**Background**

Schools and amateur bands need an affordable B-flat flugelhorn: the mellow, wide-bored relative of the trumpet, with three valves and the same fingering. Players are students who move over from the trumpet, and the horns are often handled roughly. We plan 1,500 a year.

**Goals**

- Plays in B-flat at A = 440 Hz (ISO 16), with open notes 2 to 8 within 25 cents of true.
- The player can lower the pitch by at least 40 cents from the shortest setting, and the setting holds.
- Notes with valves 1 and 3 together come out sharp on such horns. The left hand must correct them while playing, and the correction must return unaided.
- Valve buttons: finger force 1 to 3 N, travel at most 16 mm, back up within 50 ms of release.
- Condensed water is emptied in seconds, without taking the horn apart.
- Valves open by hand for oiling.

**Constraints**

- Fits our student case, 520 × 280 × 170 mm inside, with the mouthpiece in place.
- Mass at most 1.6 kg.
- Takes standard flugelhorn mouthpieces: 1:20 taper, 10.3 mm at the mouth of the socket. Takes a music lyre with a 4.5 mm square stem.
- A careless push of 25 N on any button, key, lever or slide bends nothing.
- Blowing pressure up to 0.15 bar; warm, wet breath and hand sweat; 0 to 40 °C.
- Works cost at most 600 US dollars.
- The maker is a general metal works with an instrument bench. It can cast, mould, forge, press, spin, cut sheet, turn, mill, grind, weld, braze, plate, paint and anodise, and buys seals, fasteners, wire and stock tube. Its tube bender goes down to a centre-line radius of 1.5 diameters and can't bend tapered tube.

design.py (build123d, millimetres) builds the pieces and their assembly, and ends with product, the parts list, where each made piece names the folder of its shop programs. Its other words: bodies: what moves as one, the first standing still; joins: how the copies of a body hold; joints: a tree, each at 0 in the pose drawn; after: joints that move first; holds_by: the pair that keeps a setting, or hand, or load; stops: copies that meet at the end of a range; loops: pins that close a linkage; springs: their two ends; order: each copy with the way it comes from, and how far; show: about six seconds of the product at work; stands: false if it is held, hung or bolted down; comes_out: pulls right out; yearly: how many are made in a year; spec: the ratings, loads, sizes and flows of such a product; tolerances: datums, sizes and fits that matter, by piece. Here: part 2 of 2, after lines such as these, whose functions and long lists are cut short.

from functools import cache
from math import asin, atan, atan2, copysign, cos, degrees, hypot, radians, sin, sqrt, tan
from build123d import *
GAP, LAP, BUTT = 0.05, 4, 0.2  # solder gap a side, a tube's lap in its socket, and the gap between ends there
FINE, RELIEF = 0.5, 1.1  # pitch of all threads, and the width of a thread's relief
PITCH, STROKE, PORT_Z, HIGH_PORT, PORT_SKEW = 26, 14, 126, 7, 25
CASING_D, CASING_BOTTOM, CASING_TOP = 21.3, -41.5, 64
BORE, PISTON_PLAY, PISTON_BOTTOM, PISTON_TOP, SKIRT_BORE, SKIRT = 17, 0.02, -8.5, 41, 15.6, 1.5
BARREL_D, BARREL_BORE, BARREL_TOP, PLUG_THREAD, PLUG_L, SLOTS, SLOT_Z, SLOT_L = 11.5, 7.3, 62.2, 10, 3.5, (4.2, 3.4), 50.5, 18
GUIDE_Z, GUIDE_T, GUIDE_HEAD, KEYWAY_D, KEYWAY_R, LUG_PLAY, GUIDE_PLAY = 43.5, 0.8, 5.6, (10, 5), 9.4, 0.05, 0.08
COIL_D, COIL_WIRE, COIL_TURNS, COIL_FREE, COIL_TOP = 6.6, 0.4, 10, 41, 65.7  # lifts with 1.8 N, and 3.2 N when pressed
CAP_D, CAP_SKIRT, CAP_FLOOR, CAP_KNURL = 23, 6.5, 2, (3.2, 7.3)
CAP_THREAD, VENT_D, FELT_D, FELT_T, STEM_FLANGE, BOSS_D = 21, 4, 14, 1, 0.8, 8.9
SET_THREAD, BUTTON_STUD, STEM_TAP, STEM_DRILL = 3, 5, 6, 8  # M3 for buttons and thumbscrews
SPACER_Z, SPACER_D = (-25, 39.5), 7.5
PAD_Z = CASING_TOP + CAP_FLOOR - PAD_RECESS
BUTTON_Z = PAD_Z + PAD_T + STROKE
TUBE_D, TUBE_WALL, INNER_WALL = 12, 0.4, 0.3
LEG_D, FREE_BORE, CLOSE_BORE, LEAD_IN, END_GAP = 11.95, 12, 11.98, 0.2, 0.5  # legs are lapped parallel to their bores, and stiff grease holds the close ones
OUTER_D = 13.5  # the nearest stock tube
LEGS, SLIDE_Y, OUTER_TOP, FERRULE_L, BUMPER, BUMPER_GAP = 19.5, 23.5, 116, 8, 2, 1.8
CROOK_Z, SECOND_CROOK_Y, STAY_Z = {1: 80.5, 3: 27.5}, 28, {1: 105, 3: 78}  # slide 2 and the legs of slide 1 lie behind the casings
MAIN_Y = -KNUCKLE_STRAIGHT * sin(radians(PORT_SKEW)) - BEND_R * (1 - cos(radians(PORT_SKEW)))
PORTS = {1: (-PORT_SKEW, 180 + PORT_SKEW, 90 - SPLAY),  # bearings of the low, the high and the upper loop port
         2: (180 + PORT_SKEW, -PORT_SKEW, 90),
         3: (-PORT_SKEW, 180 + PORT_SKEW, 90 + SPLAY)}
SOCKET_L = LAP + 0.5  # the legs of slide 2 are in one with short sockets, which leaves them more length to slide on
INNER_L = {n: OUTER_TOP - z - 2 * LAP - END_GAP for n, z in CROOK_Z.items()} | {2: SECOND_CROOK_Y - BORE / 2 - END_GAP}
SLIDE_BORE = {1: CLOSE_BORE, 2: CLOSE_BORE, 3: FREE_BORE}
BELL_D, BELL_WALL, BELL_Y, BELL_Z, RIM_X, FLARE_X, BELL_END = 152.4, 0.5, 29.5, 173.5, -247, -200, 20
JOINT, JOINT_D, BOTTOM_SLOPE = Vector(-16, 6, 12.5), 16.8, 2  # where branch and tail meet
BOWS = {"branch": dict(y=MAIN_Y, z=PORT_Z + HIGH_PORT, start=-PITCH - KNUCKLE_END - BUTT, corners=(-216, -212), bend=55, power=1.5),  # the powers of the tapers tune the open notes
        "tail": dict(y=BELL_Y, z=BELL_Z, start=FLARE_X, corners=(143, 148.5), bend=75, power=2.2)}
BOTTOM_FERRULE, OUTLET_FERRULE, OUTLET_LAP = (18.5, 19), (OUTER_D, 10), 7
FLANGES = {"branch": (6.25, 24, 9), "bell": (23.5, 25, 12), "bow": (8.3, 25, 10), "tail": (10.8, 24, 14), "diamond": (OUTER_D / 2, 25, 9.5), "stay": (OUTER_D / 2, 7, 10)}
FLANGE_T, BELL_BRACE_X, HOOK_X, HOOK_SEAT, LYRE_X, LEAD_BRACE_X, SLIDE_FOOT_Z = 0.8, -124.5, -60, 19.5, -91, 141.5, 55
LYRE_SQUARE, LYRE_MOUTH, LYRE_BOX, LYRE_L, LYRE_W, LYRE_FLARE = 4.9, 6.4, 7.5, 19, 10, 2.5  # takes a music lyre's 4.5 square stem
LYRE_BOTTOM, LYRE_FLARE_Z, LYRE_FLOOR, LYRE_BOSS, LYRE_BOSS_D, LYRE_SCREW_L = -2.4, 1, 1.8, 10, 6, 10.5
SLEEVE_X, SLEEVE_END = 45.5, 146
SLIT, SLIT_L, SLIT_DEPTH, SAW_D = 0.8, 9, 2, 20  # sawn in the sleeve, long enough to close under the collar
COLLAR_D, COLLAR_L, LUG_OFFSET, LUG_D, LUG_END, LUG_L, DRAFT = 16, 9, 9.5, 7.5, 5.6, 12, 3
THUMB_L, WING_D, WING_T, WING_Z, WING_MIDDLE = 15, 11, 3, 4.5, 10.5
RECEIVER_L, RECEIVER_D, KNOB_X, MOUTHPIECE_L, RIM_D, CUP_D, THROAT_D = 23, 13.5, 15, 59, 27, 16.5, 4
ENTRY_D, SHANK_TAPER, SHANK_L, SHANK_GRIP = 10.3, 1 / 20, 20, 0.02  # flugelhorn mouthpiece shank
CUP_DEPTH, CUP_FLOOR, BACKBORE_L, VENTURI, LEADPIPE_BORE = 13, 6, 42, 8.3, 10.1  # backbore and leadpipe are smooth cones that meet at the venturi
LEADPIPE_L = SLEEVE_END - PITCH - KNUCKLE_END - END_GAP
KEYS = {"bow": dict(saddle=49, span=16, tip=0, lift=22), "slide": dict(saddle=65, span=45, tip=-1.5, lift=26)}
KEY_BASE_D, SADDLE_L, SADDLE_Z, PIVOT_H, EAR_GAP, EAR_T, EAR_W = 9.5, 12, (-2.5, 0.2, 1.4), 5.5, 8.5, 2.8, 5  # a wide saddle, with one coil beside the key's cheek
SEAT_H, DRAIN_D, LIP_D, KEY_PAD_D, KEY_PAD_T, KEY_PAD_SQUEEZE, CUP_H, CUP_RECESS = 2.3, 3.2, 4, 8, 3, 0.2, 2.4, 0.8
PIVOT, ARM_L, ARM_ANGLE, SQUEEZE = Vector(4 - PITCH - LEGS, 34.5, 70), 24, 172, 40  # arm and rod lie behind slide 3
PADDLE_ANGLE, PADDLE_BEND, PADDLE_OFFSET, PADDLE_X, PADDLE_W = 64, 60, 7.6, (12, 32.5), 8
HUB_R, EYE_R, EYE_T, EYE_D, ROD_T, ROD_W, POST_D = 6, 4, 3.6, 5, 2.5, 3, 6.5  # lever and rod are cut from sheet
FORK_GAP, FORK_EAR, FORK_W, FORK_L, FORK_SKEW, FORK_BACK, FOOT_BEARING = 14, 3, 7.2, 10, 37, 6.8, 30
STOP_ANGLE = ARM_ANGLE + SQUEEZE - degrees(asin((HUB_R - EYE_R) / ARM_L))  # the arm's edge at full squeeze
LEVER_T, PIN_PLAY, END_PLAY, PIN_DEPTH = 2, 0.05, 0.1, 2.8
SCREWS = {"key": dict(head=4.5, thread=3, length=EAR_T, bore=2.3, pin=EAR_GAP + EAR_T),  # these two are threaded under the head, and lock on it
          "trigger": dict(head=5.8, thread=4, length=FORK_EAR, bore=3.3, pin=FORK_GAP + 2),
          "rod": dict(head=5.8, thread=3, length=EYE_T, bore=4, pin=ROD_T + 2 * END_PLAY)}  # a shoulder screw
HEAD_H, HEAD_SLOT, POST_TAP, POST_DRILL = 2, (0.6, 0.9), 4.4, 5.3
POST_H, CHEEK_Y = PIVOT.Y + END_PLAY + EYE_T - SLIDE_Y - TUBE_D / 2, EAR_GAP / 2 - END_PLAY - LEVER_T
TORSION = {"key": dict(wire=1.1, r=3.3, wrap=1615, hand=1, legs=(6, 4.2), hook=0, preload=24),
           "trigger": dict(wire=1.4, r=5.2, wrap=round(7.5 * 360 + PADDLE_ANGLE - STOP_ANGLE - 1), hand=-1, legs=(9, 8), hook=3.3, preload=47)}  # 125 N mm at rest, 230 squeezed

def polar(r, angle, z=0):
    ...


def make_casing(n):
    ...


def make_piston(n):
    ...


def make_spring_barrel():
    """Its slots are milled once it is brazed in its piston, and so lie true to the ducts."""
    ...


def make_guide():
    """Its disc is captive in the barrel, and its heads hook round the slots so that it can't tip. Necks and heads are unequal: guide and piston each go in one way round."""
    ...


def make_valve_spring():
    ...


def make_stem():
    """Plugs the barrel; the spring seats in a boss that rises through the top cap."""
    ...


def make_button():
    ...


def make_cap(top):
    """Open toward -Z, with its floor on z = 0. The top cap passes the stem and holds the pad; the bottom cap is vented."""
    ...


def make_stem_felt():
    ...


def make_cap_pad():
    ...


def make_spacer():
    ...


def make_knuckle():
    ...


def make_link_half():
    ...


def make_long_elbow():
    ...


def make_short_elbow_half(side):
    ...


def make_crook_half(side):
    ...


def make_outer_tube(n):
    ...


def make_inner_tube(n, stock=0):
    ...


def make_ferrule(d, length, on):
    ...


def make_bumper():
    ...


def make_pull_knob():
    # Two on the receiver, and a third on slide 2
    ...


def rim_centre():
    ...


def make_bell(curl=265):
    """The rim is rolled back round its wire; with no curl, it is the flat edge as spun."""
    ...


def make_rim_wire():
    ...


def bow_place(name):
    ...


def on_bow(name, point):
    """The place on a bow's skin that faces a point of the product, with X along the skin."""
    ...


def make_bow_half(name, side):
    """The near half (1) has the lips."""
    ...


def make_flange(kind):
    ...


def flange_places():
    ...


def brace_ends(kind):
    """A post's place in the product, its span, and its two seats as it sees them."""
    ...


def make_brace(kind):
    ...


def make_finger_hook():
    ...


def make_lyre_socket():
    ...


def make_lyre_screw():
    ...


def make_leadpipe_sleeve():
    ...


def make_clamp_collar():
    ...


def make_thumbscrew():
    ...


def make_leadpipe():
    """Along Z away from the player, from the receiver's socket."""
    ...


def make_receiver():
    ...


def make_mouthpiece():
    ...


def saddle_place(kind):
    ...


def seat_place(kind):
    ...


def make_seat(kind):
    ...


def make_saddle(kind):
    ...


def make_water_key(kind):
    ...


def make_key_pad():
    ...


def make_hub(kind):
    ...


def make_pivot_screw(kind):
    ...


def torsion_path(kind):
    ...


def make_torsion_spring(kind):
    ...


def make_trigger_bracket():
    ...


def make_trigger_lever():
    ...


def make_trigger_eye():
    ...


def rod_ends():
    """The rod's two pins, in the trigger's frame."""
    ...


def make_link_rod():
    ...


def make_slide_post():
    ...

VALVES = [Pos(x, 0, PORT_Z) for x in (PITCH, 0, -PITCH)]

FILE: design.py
LINKS = [Pos(0, 0, PORT_Z + HIGH_PORT), Pos(-PITCH, 0, PORT_Z)]

SLIDES = {1: Plane((PITCH + LEGS / 2, SLIDE_Y, CROOK_Z[1]), x_dir=(-1, 0, 0), z_dir=(0, 1, 0)).location,
          2: Plane((0, SECOND_CROOK_Y, PORT_Z + LEGS / 2), x_dir=(0, 0, 1), z_dir=(1, 0, 0)).location,
          3: Plane((-PITCH - LEGS / 2, SLIDE_Y, CROOK_Z[3]), x_dir=(1, 0, 0), z_dir=(0, -1, 0)).location}
SHORT_ELBOWS = [valve * Rot(0, 0, 90) * Rot(90, 0, 0) for valve in VALVES[::2]]
BELL = Pos(FLARE_X, BELL_Y, BELL_Z) * Rot(0, -90, 0)
RECEIVER = Pos(SLEEVE_END, MAIN_Y, PORT_Z) * Rot(0, 90, 0)
THUMBSCREW = Pos(SLEEVE_END - COLLAR_L / 2, MAIN_Y - LUG_OFFSET, PORT_Z + LUG_L / 2)
LYRE = on_bow("branch", (LYRE_X, MAIN_Y - 20, PORT_Z + HIGH_PORT))
HOOK = on_bow("tail", (HOOK_X, BELL_Y, BELL_Z + 20)) * Rot(0, 0, 180)
KEY_TUBES = [(bow_place("branch"), "bow"), (SLIDES[1], "slide"), (SLIDES[3], "slide"), (SLIDES[2], "slide")]
SADDLES = [place * saddle_place(kind) for place, kind in KEY_TUBES]
FORKS = [saddle * Rot(0, 0, turn) for saddle, turn in zip(SADDLES, (0, 180, 0, 0))]  # every screw head faces the far side, but on slide 2 the bell
SEATS = [place * seat_place(kind) for place, kind in KEY_TUBES]
KEY_PIVOTS = [saddle * Pos(0, 0, PIVOT_H) for saddle in SADDLES]
KEY_HUBS = [pivot * Pos(0, CHEEK_Y + LEVER_T, 0) * Rot(90, 0, 0) for pivot in KEY_PIVOTS]
KEY_SPRINGS = [pivot * Plane((0, CHEEK_Y - END_PLAY - TORSION["key"]["wire"] / 2, 0), x_dir=(0, 0, 1), z_dir=(0, -1, 0)).location * Rot(0, 0, 1.5) for pivot in KEY_PIVOTS]
TRIGGER = Plane(PIVOT, x_dir=(-1, 0, 0), z_dir=(0, 1, 0)).location
BRACKET, LEVER = TRIGGER * Rot(0, 0, STOP_ANGLE), TRIGGER * Pos(0, 0, END_PLAY) * Rot(0, 0, PADDLE_ANGLE)
TRIGGER_SPRING = LEVER * Pos(0, 0, LEVER_T + END_PLAY + TORSION["trigger"]["wire"] / 2) * Rot(0, 0, -90)
ROD_PINS = [TRIGGER * Pos(end) * Pos(0, 0, EYE_T + 2 * END_PLAY) for end in rod_ends()]


def legs(n, y):
    return [SLIDES[n] * Pos(side * LEGS / 2, y, 0) * Rot(-90, 0, 0) for side in (-1, 1)]


def copies(places, piece):
    return [place * piece for place in places]


def on_valves(z, piece):
    return [valve * Pos(0, 0, z) * piece for valve in VALVES]


if __name__ == "__main__":
    rod_way = rod_ends()[1] - rod_ends()[0]
    assembly = Compound(children=[
        VALVES[0] * make_casing(1),  # First casing-1
        VALVES[1] * make_casing(2),  # Second casing-1
        VALVES[2] * make_casing(3),  # Third casing-1
        VALVES[0] * make_piston(1),  # First piston-1
        VALVES[1] * make_piston(2),  # Second piston-1
        VALVES[2] * make_piston(3),  # Third piston-1
        *on_valves(0, make_spring_barrel()),  # Spring barrel
        *on_valves(GUIDE_Z, make_guide()),  # Guide
        *on_valves(GUIDE_Z + GUIDE_T, make_valve_spring()),  # Valve spring
        *on_valves(BARREL_TOP, make_stem()),  # Stem
        *on_valves(BARREL_TOP + STEM_FLANGE, make_stem_felt()),  # Stem felt
        *on_valves(CASING_TOP, make_cap(True)),  # Top cap
        *on_valves(PAD_Z, make_cap_pad()),  # Cap pad
        *on_valves(BUTTON_Z, make_button()),  # Button
        *copies([valve * Pos(0, 0, CASING_BOTTOM) * Rot(180, 0, 0) for valve in VALVES], make_cap(False)),  # Bottom cap
        *copies([Pos(x, 0, PORT_Z + z) * Rot(0, 90, 0) for x in (PITCH / 2, -PITCH / 2) for z in SPACER_Z], make_spacer()),  # Spacer
        *copies([link * flip for link in LINKS for flip in (Pos(), Pos(PITCH, 0) * Rot(0, 180, 0))], make_link_half()),  # Link half
        *copies([VALVES[0], VALVES[2] * Pos(0, 0, HIGH_PORT) * Rot(0, 180, 0)], make_knuckle()),  # Knuckle
        *copies([VALVES[n - 1] * Pos(0, 0, LEGS) * Rot(0, 0, PORTS[n][2]) * Rot(90, 0, 0) for n in (1, 3)], make_long_elbow()),  # Long elbow
        *copies(SHORT_ELBOWS, make_short_elbow_half(1)),  # Short elbow rear half
        *copies(SHORT_ELBOWS, make_short_elbow_half(-1)),  # Short elbow front half
        *copies(legs(1, FERRULE_L), make_outer_tube(1)),  # First outer tube
        *copies(legs(2, SOCKET_L), make_outer_tube(2)),  # Second outer tube
        *copies(legs(3, FERRULE_L + BUMPER_GAP), make_outer_tube(3)),  # Third outer tube
        *copies(flange_places()["stay"], make_flange("stay")),  # Stay flange
        *copies([brace_ends("stay")[0], Pos(-2 * PITCH - LEGS, 0, STAY_Z[3] - STAY_Z[1]) * brace_ends("stay")[0]], make_brace("stay")),  # Stay
        *copies(legs(1, LAP), make_inner_tube(1)),  # First inner tube
        *copies(legs(2, 0), make_inner_tube(2)),  # Second inner tube
        *copies(legs(3, LAP), make_inner_tube(3)),  # Third inner tube
        *copies(legs(1, 0) + legs(3, 0), make_ferrule(OUTER_D, FERRULE_L, TUBE_D)),  # Slide ferrule
        *copies([SLIDES[1], SLIDES[3], SLIDES[2]], make_crook_half(1)),  # Crook left half
        *copies([SLIDES[1], SLIDES[3], SLIDES[2]], make_crook_half(-1)),  # Crook right half
        *copies(legs(3, FERRULE_L + BUMPER_GAP / 2), make_bumper()),  # Bumper ring
        Pos(BOWS["branch"]["start"] + OUTLET_LAP, MAIN_Y, PORT_Z + HIGH_PORT) * Rot(0, -90, 0) * make_ferrule(*OUTLET_FERRULE, TUBE_D),  # Outlet ferrule-1
        bow_place("branch") * make_bow_half("branch", 1),  # Branch near half-1
        bow_place("branch") * make_bow_half("branch", -1),  # Branch far half-1
        Pos(JOINT) * Rot(0, 90 - BOTTOM_SLOPE, 0) * Pos(0, 0, -BOTTOM_FERRULE[1] / 2) * make_ferrule(*BOTTOM_FERRULE, JOINT_D + 2 * GAP),  # Bottom ferrule-1
        bow_place("tail") * make_bow_half("tail", 1),  # Tail near half-1
        bow_place("tail") * make_bow_half("tail", -1),  # Tail far half-1
        BELL * make_bell(),  # Bell-1
        BELL * Pos(0, 0, rim_centre().Y) * make_rim_wire(),  # Rim wire-1
        *copies(flange_places()["branch"], make_flange("branch")),  # Branch flange
        *copies(flange_places()["bell"], make_flange("bell")),  # Bell flange
        *copies(flange_places()["bow"], make_flange("bow")),  # Bow flange
        *copies(flange_places()["tail"], make_flange("tail")),  # Tail flange
        *copies(flange_places()["diamond"], make_flange("diamond")),  # Diamond flange
        brace_ends("bell")[0] * make_brace("bell"),  # Bell brace-1
        brace_ends("slide")[0] * make_brace("slide"),  # Slide brace-1
        brace_ends("leadpipe")[0] * make_brace("leadpipe"),  # Leadpipe brace-1
        brace_ends("casing")[0] * make_brace("casing"),  # Casing brace-1
        HOOK * make_finger_hook(),  # Finger hook-1
        LYRE * make_lyre_socket(),  # Lyre socket-1
        LYRE * Pos(0, 0, LYRE_FLOOR + LYRE_SCREW_L) * make_lyre_screw(),  # Lyre screw-1
        RECEIVER * Pos(0, 0, SLEEVE_X - SLEEVE_END) * make_leadpipe_sleeve(),  # Sleeve-1
        RECEIVER * Pos(0, 0, -COLLAR_L / 2) * make_clamp_collar(),  # Clamp collar-1
        THUMBSCREW * make_thumbscrew(),  # Thumbscrew-1
        RECEIVER * Rot(180, 0, 0) * make_leadpipe(),  # Leadpipe-1
        RECEIVER * make_receiver(),  # Receiver-1
        *copies([*[RECEIVER * Pos(0, 0, KNOB_X) * Rot(0, way, 0) * Pos(0, 0, RECEIVER_D / 2) for way in (-90, 90)], SLIDES[2] * Pos(0, -LEGS / 2, -TUBE_D / 2) * Rot(180, 0, 0)], make_pull_knob()),  # Pull knob
        RECEIVER * Pos(0, 0, RECEIVER_L - SHANK_L) * make_mouthpiece(),  # Mouthpiece-1
        FORKS[0] * make_saddle("bow"),  # Bow saddle-1
        *copies(FORKS[1:], make_saddle("slide")),  # Slide saddle
        SEATS[0] * make_seat("bow"),  # Bow seat-1
        *copies(SEATS[1:], make_seat("slide")),  # Slide seat
        KEY_PIVOTS[0] * make_water_key("bow"),  # Bow water key-1
        *copies(KEY_PIVOTS[1:], make_water_key("slide")),  # Slide water key

        *copies([seat * Pos(0, 0, SEAT_H - KEY_PAD_SQUEEZE) for seat in SEATS], make_key_pad()),  # Key pad
        *copies(KEY_HUBS, make_hub("key")),  # Key hub

        *copies([fork * Pos(0, EAR_GAP / 2 + EAR_T, PIVOT_H) * Rot(-90, 0, 0) for fork in FORKS], make_pivot_screw("key")),  # Key screw
        *copies(KEY_SPRINGS, make_torsion_spring("key")),  # Key spring
        BRACKET * make_trigger_bracket(),  # Trigger bracket-1
        LEVER * make_trigger_lever(),  # Trigger lever-1
        LEVER * make_hub("trigger"),  # Trigger hub-1
        TRIGGER * Pos(rod_ends()[0]) * Pos(0, 0, END_PLAY) * make_trigger_eye(),  # Trigger eye-1
        TRIGGER * Pos(0, 0, FORK_GAP + FORK_EAR) * make_pivot_screw("trigger"),  # Trigger screw-1
        TRIGGER_SPRING * make_torsion_spring("trigger"),  # Trigger spring-1
        ROD_PINS[0] * Rot(0, 0, degrees(atan2(rod_way.Y, rod_way.X))) * make_link_rod(),  # Link rod-1
        *copies([pin * Pos(0, 0, ROD_T + END_PLAY) for pin in ROD_PINS], make_pivot_screw("rod")),  # Rod screw
        SLIDES[3] * Pos(0, -LEGS / 2, -TUBE_D / 2) * Rot(0, 180, 0) * make_slide_post(),  # Slide post-1
    ])


def at(place, *point):
    return tuple((place * Pos(*point)).position)


def way(place, *heading):
    return tuple((Rot(*place.orientation) * Pos(*heading)).position)


def made(material, finish, *names):
    return {name: {"folder": name.lower().replace(" ", "_"), "material": material, "finish": finish} for name in names}


def thread(male, d, start, end):
    return {"male": male, "d": d, "pitch": FINE, "from": start, "to": end}


def pair(name, first=1):
    return [f"{name}-{first}", f"{name}-{first + 1}"]


def put(names, heading, travel):
    return {"put": [names] if isinstance(names, str) else names, "from": tuple(heading), "travel": travel}


def torsion(copy, place, kind, first, second):
    return {"copy": copy, "from": [first, at(place, torsion_path(kind) @ 0)], "to": [second, at(place, torsion_path(kind) @ 1)]}


NTH = {1: "First", 2: "Second", 3: "Third"}
UP, DOWN, FRONT, REAR, NEAR, FAR = (0, 0, 1), (0, 0, -1), (-1, 0, 0), (1, 0, 0), (0, -1, 0), (0, 1, 0)
CROOKS = {1: ["Crook left half-1", "Crook right half-1"], 2: ["Crook left half-3", "Crook right half-3"], 3: ["Crook left half-2", "Crook right half-2"]}
ELBOWS = {n: [f"Short elbow rear half-{i}", f"Short elbow front half-{i}"] for i, n in ((1, 1), (2, 3))}
BRANCH, TAIL = ["Branch near half-1", "Branch far half-1"], ["Tail near half-1", "Tail far half-1"]
KEY_SETS = [("bow key", "frame", "Bow water key-1", "Bow saddle-1", "Bow seat-1", BRANCH, "bow"),
            ("first key", "slide 1", "Slide water key-1", "Slide saddle-1", "Slide seat-1", CROOKS[1], "slide"),
            ("third key", "slide 3", "Slide water key-2", "Slide saddle-2", "Slide seat-2", CROOKS[3], "slide"),
            ("second key", "slide 2", "Slide water key-3", "Slide saddle-3", "Slide seat-3", CROOKS[2], "slide")]

pieces = {
    **made("brass C260", "#e5a892 brass", "Bell", "Branch near half", "Branch far half", "Tail near half", "Tail far half"),
    **made("brass C260", "brass", "First casing", "Second casing", "Third casing", "Link half", "Knuckle", "Long elbow", "Short elbow rear half", "Short elbow front half",
           "Second outer tube", "Crook left half", "Crook right half", "Guide", "Rim wire", "Leadpipe", *[f"{kind.title()} flange" for kind in FLANGES]),
    **made("brass C260", "nickel", "Trigger lever", "Link rod"),
    **made("nickel silver", "nickel silver", "First outer tube", "Third outer tube", "First inner tube", "Second inner tube", "Third inner tube", "Slide ferrule",
           "Outlet ferrule", "Bottom ferrule", "Sleeve", "Receiver"),
    **made("brass C360", "nickel", "Stem", "Top cap", "Bottom cap", "Button", "Thumbscrew", "Lyre screw", "Key hub", "Trigger hub", "Trigger eye"),
    **made("brass C360", "brass", "Spring barrel", "Spacer", "Pull knob", "Stay", "Bell brace", "Slide brace", "Leadpipe brace", "Casing brace", "Lyre socket",
           "Bow saddle", "Slide saddle", "Bow seat", "Slide seat", "Trigger bracket", "Slide post"),
    **made("brass C360", "silver", "Mouthpiece"),
    **made("brass CW617N", "brass", "Finger hook", "Clamp collar"), **made("brass CW617N", "nickel", "Bow water key", "Slide water key"),
    **made("stainless steel 304", "stainless steel", "First piston", "Second piston", "Third piston"),
    **made("stainless steel 303", "stainless steel", "Key screw", "Trigger screw", "Rod screw"),
    **made("stainless spring steel 301", "stainless steel", "Valve spring", "Key spring", "Trigger spring"),
    **made("felt", "black felt", "Stem felt"), **made("rubber NBR", "black rubber", "Cap pad"), **made("cork", "cork", "Key pad"),
    "Bumper ring": {"bought": f"ORING {TUBE_D - 0.5}x{BUMPER}"}}
pieces["Bell"]["set"] = pieces["Key spring"]["flexible"] = pieces["Trigger spring"]["flexible"] = True
for name, threads in {
        **{f"{nth} casing": [thread(True, CAP_THREAD, (0, 0, z), (0, 0, z + into * (CAP_SKIRT - RELIEF))) for z, into in ((CASING_TOP, -1), (CASING_BOTTOM, 1))] for nth in NTH.values()},
        **{f"{end} cap": [thread(False, CAP_THREAD, (0, 0, -CAP_SKIRT), (0, 0, -RELIEF))] for end in ("Top", "Bottom")},
        "Spring barrel": [thread(False, PLUG_THREAD, (0, 0, BARREL_TOP), (0, 0, BARREL_TOP - PLUG_L))],
        "Stem": [thread(True, PLUG_THREAD, (0, 0, -PLUG_L), (0, 0, -RELIEF)), thread(False, SET_THREAD, (0, 0, BUTTON_Z - BARREL_TOP), (0, 0, BUTTON_Z - BARREL_TOP - STEM_TAP))],
        **{name: [thread(True, d, (0, 0, -shoulder - length), (0, 0, -shoulder - RELIEF))] for name, d, length, shoulder in
           (("Button", SET_THREAD, BUTTON_STUD, 0), ("Thumbscrew", SET_THREAD, THUMB_L, 0), ("Lyre screw", SET_THREAD, LYRE_SCREW_L, 0),
            *[(f"{kind.title()} screw", s["thread"], s["length"], s["pin"] * (kind == "rod")) for kind, s in SCREWS.items()])},
        **{f"{kind.title()} saddle": [thread(False, SCREWS["key"]["thread"], (0, EAR_GAP / 2 + EAR_T, PIVOT_H), (0, EAR_GAP / 2, PIVOT_H))] for kind in KEYS},
        **{name: [thread(False, SCREWS[kind]["thread"], (0, 0, top), (0, 0, top - deep))] for name, kind, top, deep in
           (("Trigger bracket", "trigger", FORK_GAP + FORK_EAR, FORK_EAR), ("Trigger eye", "rod", EYE_T, EYE_T), ("Slide post", "rod", POST_H, POST_TAP))},
        "Clamp collar": [thread(False, SET_THREAD, (SLIT / 2, -LUG_OFFSET, 0), (LUG_L / 2, -LUG_OFFSET, 0))],
        "Lyre socket": [thread(False, SET_THREAD, (0, 0, LYRE_BOSS), (0, 0, LYRE_FLOOR + LYRE_SQUARE))]}.items():
    pieces[name]["threads"] = threads

# Seams are scarf laps, silver-brazed by torch and buffed flush: lengthwise with Ag 212, which stays solid under the Ag 156 of the flare's ring seam and the valve block.
# The rim is soft-soldered after the ring seam is brazed. Tube ends are sized with a ball to suit their sockets.
# "solder" is also a silver braze by torch in the valve block, which is honed afterwards, and within braces, pistons and levers, and soft solder elsewhere
seams = [BRANCH, TAIL, pair("Link half"), pair("Link half", 3), *ELBOWS.values(), *CROOKS.values(), *[["Bell-1", half] for half in TAIL]]
soldered = {
    "First casing-1": ["Knuckle-1", "Long elbow-1", *ELBOWS[1], *pair("Link half"), *pair("Spacer")],
    "Second casing-1": [*pair("Link half"), *pair("Link half", 3), *pair("Spacer"), *pair("Spacer", 3), *pair("Second outer tube"), "Casing brace-1"],
    "Third casing-1": ["Knuckle-2", "Long elbow-2", *ELBOWS[3], *pair("Link half", 3), *pair("Spacer", 3)],
    **{f"{NTH[n]} piston-1": [f"Spring barrel-{n}"] for n in NTH},
    "First outer tube-1": ["Long elbow-1", "Stay flange-2"], "First outer tube-2": [*ELBOWS[1], "Stay flange-1"], "Stay-1": pair("Stay flange"),
    "Third outer tube-1": ["Long elbow-2", "Stay flange-3", *pair("Diamond flange")], "Third outer tube-2": [*ELBOWS[3], "Stay flange-4"], "Stay-2": pair("Stay flange", 3),
    **{f"Slide ferrule-{n - 1 + leg}": [*CROOKS[n], f"{NTH[n]} inner tube-{leg}"] for n in (1, 3) for leg in (1, 2)}, **{leg: CROOKS[2] for leg in pair("Second inner tube")},
    "Outlet ferrule-1": ["Knuckle-2", *BRANCH], "Bottom ferrule-1": [*BRANCH, *TAIL], "Bell-1": ["Rim wire-1"], "Finger hook-1": TAIL[:1],
    "Branch flange-1": ["Bell brace-1", *BRANCH], "Bell flange-1": ["Bell brace-1"], "Bow flange-1": ["Slide brace-1", *BRANCH], "Lyre socket-1": BRANCH[:1],
    TAIL[0]: ["Bell flange-1", "Tail flange-1", "Casing brace-1"], "Leadpipe brace-1": ["Tail flange-1", "Clamp collar-1"],
    "Diamond flange-1": ["Slide brace-1"], "Diamond flange-2": ["Trigger bracket-1"], "Trigger lever-1": ["Trigger hub-1", "Trigger eye-1"],
    **{key[2]: [f"Key hub-{i}"] for i, key in enumerate(KEY_SETS, 1)},
    "Sleeve-1": ["Knuckle-1", "Clamp collar-1"], "Receiver-1": ["Leadpipe-1", *pair("Pull knob")],
    "Pull knob-3": CROOKS[2][1:], "Slide post-1": CROOKS[3][1:],
    **{fitting: halves for *_, saddle, seat, halves, _ in KEY_SETS for fitting in (saddle, seat)}}


def port_way(n, port):
    return polar(1, PORTS[n][port])


def halves(name, names, place):
    return {"group": name, "steps": [{"put": names[:1]}, put(names[1], way(place, 0, 0, -1), 20)]}


def brace(name, post, flanges):
    """A post and its flanges, brazed up aside; each flange is a kind and a copy's number."""
    return {"group": name, "steps": [{"put": [post]}, *[put(f"{kind.title()} flange-{i}", way(flange_places()[kind][i - 1], 0, 0, -1), 10) for kind, i in flanges]]}


def slide_steps(n):
    out = way(SLIDES[n], 0, 1, 0)
    steps = [{"put": CROOKS[n][:1]}, put(CROOKS[n][1], way(SLIDES[n], 0, 0, -1), 20), *[put(pair("Slide ferrule", n), out, 10)] * (n != 2), put(pair(f"{NTH[n]} inner tube"), out, 10)]
    i = {1: 1, 3: 2, 2: 3}[n]
    return [*steps, *[put("Pull knob-3", FRONT, 10)] * (n == 2), *[put("Slide post-1", FAR, 10)] * (n == 3), put(f"Slide seat-{i}", way(SEATS[i], 0, 0, 1), 10), put(f"Slide saddle-{i}", way(SADDLES[i], 0, 0, 1), 10), *key_steps(i)]


def key_steps(i):
    beside = way(KEY_HUBS[i], 0, 0, 1)
    return [{"group": KEY_SETS[i][0], "steps": [{"put": [KEY_SETS[i][2]]}, put(f"Key hub-{i + 1}", beside, 10), put(f"Key pad-{i + 1}", way(SEATS[i], 0, 0, -1), 5), put(f"Key spring-{i + 1}", beside, 10)]},
            put("@" + KEY_SETS[i][0], way(SADDLES[i], 0, 0, 1), 15), put(f"Key screw-{i + 1}", way(FORKS[i], 0, 1, 0), 16)]


def valve_steps(n):
    guide = {"put": [f"Guide-{n}"], "turn": {"at": at(VALVES[n - 1], 0, 0, GUIDE_Z + GUIDE_T / 2), "axis": FAR, "angle": 90}, "path": [(0, 0, 6), (0, 20, 0)]}  # on edge through the slots, then turned flat
    return [{"group": f"piston {n}", "steps": [{"put": [f"{NTH[n]} piston-1"]}, put(f"Spring barrel-{n}", UP, 5), guide, put(f"Valve spring-{n}", UP, 25), put(f"Stem-{n}", UP, 10), put(f"Stem felt-{n}", UP, 20)]},
            put(f"@piston {n}", UP, 80), put(f"Top cap-{n}", UP, 26), put(f"Cap pad-{n}", UP, 18), put(f"Button-{n}", UP, 10), put(f"Bottom cap-{n}", DOWN, 10)]


product = {
    "name": "Flugelhorn",
    "yearly": 1500,
    "stands": False,
    "pieces": pieces,
    "bodies": {
        "frame": ["Second casing-1"],  # with the guides, which the springs hold down in their keyways
        **{f"valve {n}": [f"{NTH[n]} piston-1", f"Spring barrel-{n}", f"Stem-{n}", f"Stem felt-{n}", f"Button-{n}"] for n in NTH},
        **{f"slide {n}": [*CROOKS[n], *pair(f"{NTH[n]} inner tube"), *fittings] for n, fittings in
           {1: [*pair("Slide ferrule"), "Slide saddle-1", "Slide seat-1", "Key screw-2", "Key spring-2"], 2: ["Pull knob-3", "Slide saddle-3", "Slide seat-3", "Key screw-4", "Key spring-4"],
            3: [*pair("Slide ferrule", 3), "Slide saddle-2", "Slide seat-2", "Key screw-3", "Key spring-3", "Slide post-1", "Rod screw-2", *pair("Bumper ring")]}.items()},
        **{name: [key, f"Key hub-{i}", f"Key pad-{i}"] for i, (name, _, key, *_) in enumerate(KEY_SETS, 1)},
        "trigger": ["Trigger lever-1", "Trigger hub-1", "Trigger eye-1", "Rod screw-1"], "rod": ["Link rod-1"], "thumbscrew": ["Thumbscrew-1"],
        "leadpipe": ["Leadpipe-1", "Receiver-1", *pair("Pull knob")], "mouthpiece": ["Mouthpiece-1"], "lyre screw": ["Lyre screw-1"]},
    "joins": [*[[*seam, "solder"] for seam in seams], *[[a, b, "solder"] for a, others in soldered.items() for b in others],
              *[[f"Cap pad-{n}", f"Top cap-{n}", "glue"] for n in NTH], *[[f"Key pad-{i}", key[2], "glue"] for i, key in enumerate(KEY_SETS, 1)]],
    "joints": [
        # Caps, buttons and pistons come off for oiling, and slide 3 pulls out once its rod is unscrewed; only the moves of playing and tuning are listed
        *[{"name": f"valve {n}", "type": "slide", "on": "frame", "moves": f"valve {n}", "at": at(VALVES[n - 1], 0, 0, 0), "axis": DOWN, "range": [0, STROKE]} for n in NTH],
        *[{"name": f"slide {n}", "type": "slide", "on": "frame", "moves": f"slide {n}", "at": at(SLIDES[n], LEGS / 2, FERRULE_L + 4, 0), "axis": way(SLIDES[n], 0, -1, 0),
           "range": [0, INNER_L[n] - (SOCKET_L if n == 2 else LAP)], "comes_out": True, "holds_by": [f"{NTH[n]} inner tube-1", f"{NTH[n]} outer tube-1"]} for n in (1, 2)],
        {"name": "trigger", "type": "hinge", "on": "frame", "moves": "trigger", "at": PIVOT, "axis": FAR, "range": [0, SQUEEZE]},
        {"name": "rod", "type": "hinge", "on": "trigger", "moves": "rod", "at": ROD_PINS[0].position, "axis": FAR},
        {"name": "slide 3", "type": "slide", "on": "frame", "moves": "slide 3", "at": at(SLIDES[3], LEGS / 2, 40, 0), "axis": DOWN},
        *[{"name": name, "type": "hinge", "on": on, "moves": name, "at": pivot.position, "axis": way(pivot, 0, 1, 0), "range": [0, KEYS[kind]["lift"]]}
          for (name, on, *_, kind), pivot in zip(KEY_SETS, KEY_PIVOTS)],
        {"name": "thumbscrew", "type": "screw", "on": "frame", "moves": "thumbscrew", "at": THUMBSCREW.position, "axis": UP, "pitch": FINE, "range": [0, 360 * THUMB_L / FINE], "comes_out": True},
        # The leadpipe tunes over its first 40 mm, with over four diameters still held, and pulls right out for cleaning. It can turn when loosened, and so can the mouthpiece, which a twist wedges in its taper
        {"name": "leadpipe", "type": "slide", "on": "frame", "moves": "leadpipe", "at": RECEIVER.position, "axis": REAR, "range": [0, LEADPIPE_L], "comes_out": True,
         "after": {"thumbscrew": 180}, "holds_by": ["Sleeve-1", "Leadpipe-1"]},
        {"name": "mouthpiece", "type": "slide", "on": "leadpipe", "moves": "mouthpiece", "at": at(RECEIVER, 0, 0, RECEIVER_L), "axis": REAR, "range": [0, SHANK_L], "comes_out": True,
         "holds_by": ["Mouthpiece-1", "Receiver-1"]},
        {"name": "lyre screw", "type": "screw", "on": "frame", "moves": "lyre screw", "at": LYRE.position, "axis": NEAR, "pitch": FINE, "range": [0, 360 * LYRE_SCREW_L / FINE], "comes_out": True}],
    "loops": [{"between": ["rod", "slide 3"], "at": ROD_PINS[1].position, "axis": FAR}],
    "stops": [*[{"joint": f"valve {n}", "at": 0, "between": [f"Stem felt-{n}", f"Top cap-{n}"]} for n in NTH],
              *[{"joint": f"valve {n}", "at": STROKE, "between": [f"Button-{n}", f"Cap pad-{n}"]} for n in NTH],
              *[{"joint": name, "at": 0, "between": [f"Key pad-{i}", seat]} for i, (name, _, _, _, seat, *_) in enumerate(KEY_SETS, 1)],
              *[{"joint": name, "at": KEYS[kind]["lift"], "between": [key, tube]} for (name, _, key, *_, kind), tube in zip(KEY_SETS, (BRANCH[0], "First outer tube-1", "Third outer tube-1", "Second outer tube-1"))],
              *[{"joint": f"slide {n}", "at": 0, "between": [shoulder, f"{NTH[n]} outer tube-1"]} for n, shoulder in ((1, "Slide ferrule-1"), (2, "Second inner tube-1"))],
              {"joint": "trigger", "at": 0, "between": ["Bumper ring-1", "Third outer tube-1"]},
              {"joint": "trigger", "at": SQUEEZE, "between": ["Trigger lever-1", "Trigger bracket-1"]},
              {"joint": "leadpipe", "at": 0, "between": ["Receiver-1", "Sleeve-1"]}],
    "springs": [*[{"copy": f"Valve spring-{n}", "from": ["frame", at(VALVES[n - 1], 0, 0, GUIDE_Z + GUIDE_T)], "to": [f"valve {n}", at(VALVES[n - 1], 0, 0, COIL_TOP)]} for n in NTH],
                *[torsion(f"Key spring-{i + 1}", KEY_SPRINGS[i], "key", name, on) for i, (name, on, *_) in enumerate(KEY_SETS)],
                torsion("Trigger spring-1", TRIGGER_SPRING, "trigger", "trigger", "frame")],
    "order": [
        {"put": ["Second casing-1"]},
        halves("rear link", pair("Link half"), Pos()), put("@rear link", port_way(2, 1), 10), put(pair("Spacer"), REAR, 10), put("First casing-1", -port_way(1, 1), 15),
        halves("front link", pair("Link half", 3), Pos()), put("@front link", port_way(2, 0), 10), put(pair("Spacer", 3), FRONT, 10), put("Third casing-1", -port_way(3, 0), 15),
        put("Knuckle-1", port_way(1, 0), 10), put("Knuckle-2", port_way(3, 1), 10), put("Long elbow-1", port_way(1, 2), 10), put("Long elbow-2", port_way(3, 2), 10),
        halves("first elbow", ELBOWS[1], SHORT_ELBOWS[0]), halves("third elbow", ELBOWS[3], SHORT_ELBOWS[1]), put("@first elbow", FAR, 10), put("@third elbow", FAR, 10),
        put(pair("Second outer tube"), FAR, 10), put([*pair("First outer tube"), *pair("Third outer tube")], DOWN, 10),
        brace("first stay", "Stay-1", [("stay", 1), ("stay", 2)]), brace("third stay", "Stay-2", [("stay", 3), ("stay", 4)]), put("@first stay", DOWN, 50), put("@third stay", DOWN, 50),
        brace("bracket", "Trigger bracket-1", [("diamond", 2)]), put("@bracket", FAR, 10), put("Outlet ferrule-1", FRONT, 12), put("Casing brace-1", FAR, 10),
        brace("leadpipe brace", "Leadpipe brace-1", [("tail", 1)]), brace("bell brace", "Bell brace-1", [("branch", 1), ("bell", 1)]), brace("slide brace", "Slide brace-1", [("bow", 1), ("diamond", 1)]),
        {"group": "bell", "steps": [{"put": ["Rim wire-1"]}, put("Bell-1", FRONT, 60), halves("tail", TAIL, bow_place("tail")), put("@tail", REAR, 10), put("Finger hook-1", UP, 10),
                                    put("@leadpipe brace", way(flange_places()["tail"][0], 0, 0, 1), 10)]},
        {"group": "branch", "steps": [{"put": BRANCH[:1]}, put(BRANCH[1], way(bow_place("branch"), 0, 0, -1), 20), put("Bottom ferrule-1", (1, 0, tan(radians(BOTTOM_SLOPE))), 15),
                                      put("Lyre socket-1", NEAR, 10), put("Bow seat-1", way(SEATS[0], 0, 0, 1), 10), put("Bow saddle-1", way(SADDLES[0], 0, 0, 1), 10),
                                      put("@bell", (1, 0, tan(radians(BOTTOM_SLOPE))), 15), {"put": ["@bell brace"], "path": [(100, 0, 0), (0, -60, -20)]}]},
        {"put": ["@branch"], "path": [(-5, 0, 0), (0, 130, 0)]}, put("@slide brace", (0, -1, 1), 20),
        put("Sleeve-1", REAR, 110), put("Clamp collar-1", REAR, 15), *key_steps(0), put("Lyre screw-1", NEAR, 12),
        *[step for n in NTH for step in valve_steps(n)],
        {"group": "first slide", "steps": slide_steps(1)}, put("@first slide", DOWN, 30),
        {"group": "second slide", "steps": slide_steps(2)}, put("@second slide", FAR, 15),
        {"group": "third slide", "steps": [*slide_steps(3), put(pair("Bumper ring"), UP, 85)]}, put("@third slide", DOWN, 85),

        {"group": "trigger", "steps": [{"put": ["Trigger lever-1"]}, put(["Trigger hub-1", "Trigger eye-1"], FAR, 5), put("Trigger spring-1", FAR, 16)]},
        put("@trigger", UP, 15), put("Trigger screw-1", FAR, 22), put("Link rod-1", FAR, 10), put(pair("Rod screw"), FAR, 10),
        {"group": "leadpipe", "steps": [{"put": ["Leadpipe-1"]}, put("Receiver-1", REAR, 10), put("Pull knob-1", UP, 10), put("Pull knob-2", DOWN, 10)]},
        put("@leadpipe", REAR, 100), put("Thumbscrew-1", UP, 18), put("Mouthpiece-1", REAR, 25)],

    "tolerances": {**{f"{nth} piston": {"features": [{"at": (0, (PISTON_PLAY - BORE) / 2, STROKE), "size": "h5", "ra": 0.2}]} for nth in NTH.values()},
                   **{f"{nth} casing": {"features": [{"at": (0, -BORE / 2, STROKE), "size": "H6", "ra": 0.4}]} for nth in NTH.values()},
                   **{name: {"features": [{"at": (0, LEG_D / 2, 12), "size": "h6", "ra": 0.4}]} for name in ("Leadpipe", *[f"{nth} inner tube" for nth in NTH.values()])},
                   **{name: {"features": [{"at": (0, bore / 2, 8), "size": "H7", "ra": 0.8}]} for name, bore in (("Sleeve", FREE_BORE), *[(f"{NTH[n]} outer tube", SLIDE_BORE[n]) for n in NTH])}},
    # Air runs from the mouthpiece's cup to the bell, and only oil and grease seal pistons and slides; the flow lists receiver to bottom ferrule
    "spec": {"size": [455, BELL_D, 250], "grams": 1400,
             "flows": [{"of": "air", "bar": 0.15, "in": at(RECEIVER, 0, 0, 0), "out": JOINT, "open": fingering, "bore": VENTURI}
                       for fingering in ({}, {f"valve {n}": STROKE for n in NTH})],
             "work": [{"drive": "trigger", "by": "finger", "out": "slide 3", "travel": 17}]},
    "show": [{"move": {"thumbscrew": 180}, "seconds": 0.4}, {"move": {"leadpipe": 30}, "seconds": 0.7}, {"move": {"thumbscrew": 0}, "seconds": 0.4},
             {"move": {"valve 1": STROKE}, "seconds": 0.5}, {"move": {"valve 1": 0, "valve 2": STROKE}, "seconds": 0.5},
             {"move": {"valve 1": STROKE, "valve 2": 0, "valve 3": STROKE}, "seconds": 0.5}, {"move": {"valve 2": STROKE, "trigger": SQUEEZE}, "seconds": 0.9},
             {"move": {"valve 1": 0, "valve 2": 0, "valve 3": 0, "trigger": 0}, "seconds": 0.7},
             {"move": {key[0]: KEYS[key[-1]]["lift"] for key in KEY_SETS}, "seconds": 0.7}, {"move": {key[0]: 0 for key in KEY_SETS}, "seconds": 0.7}],
}
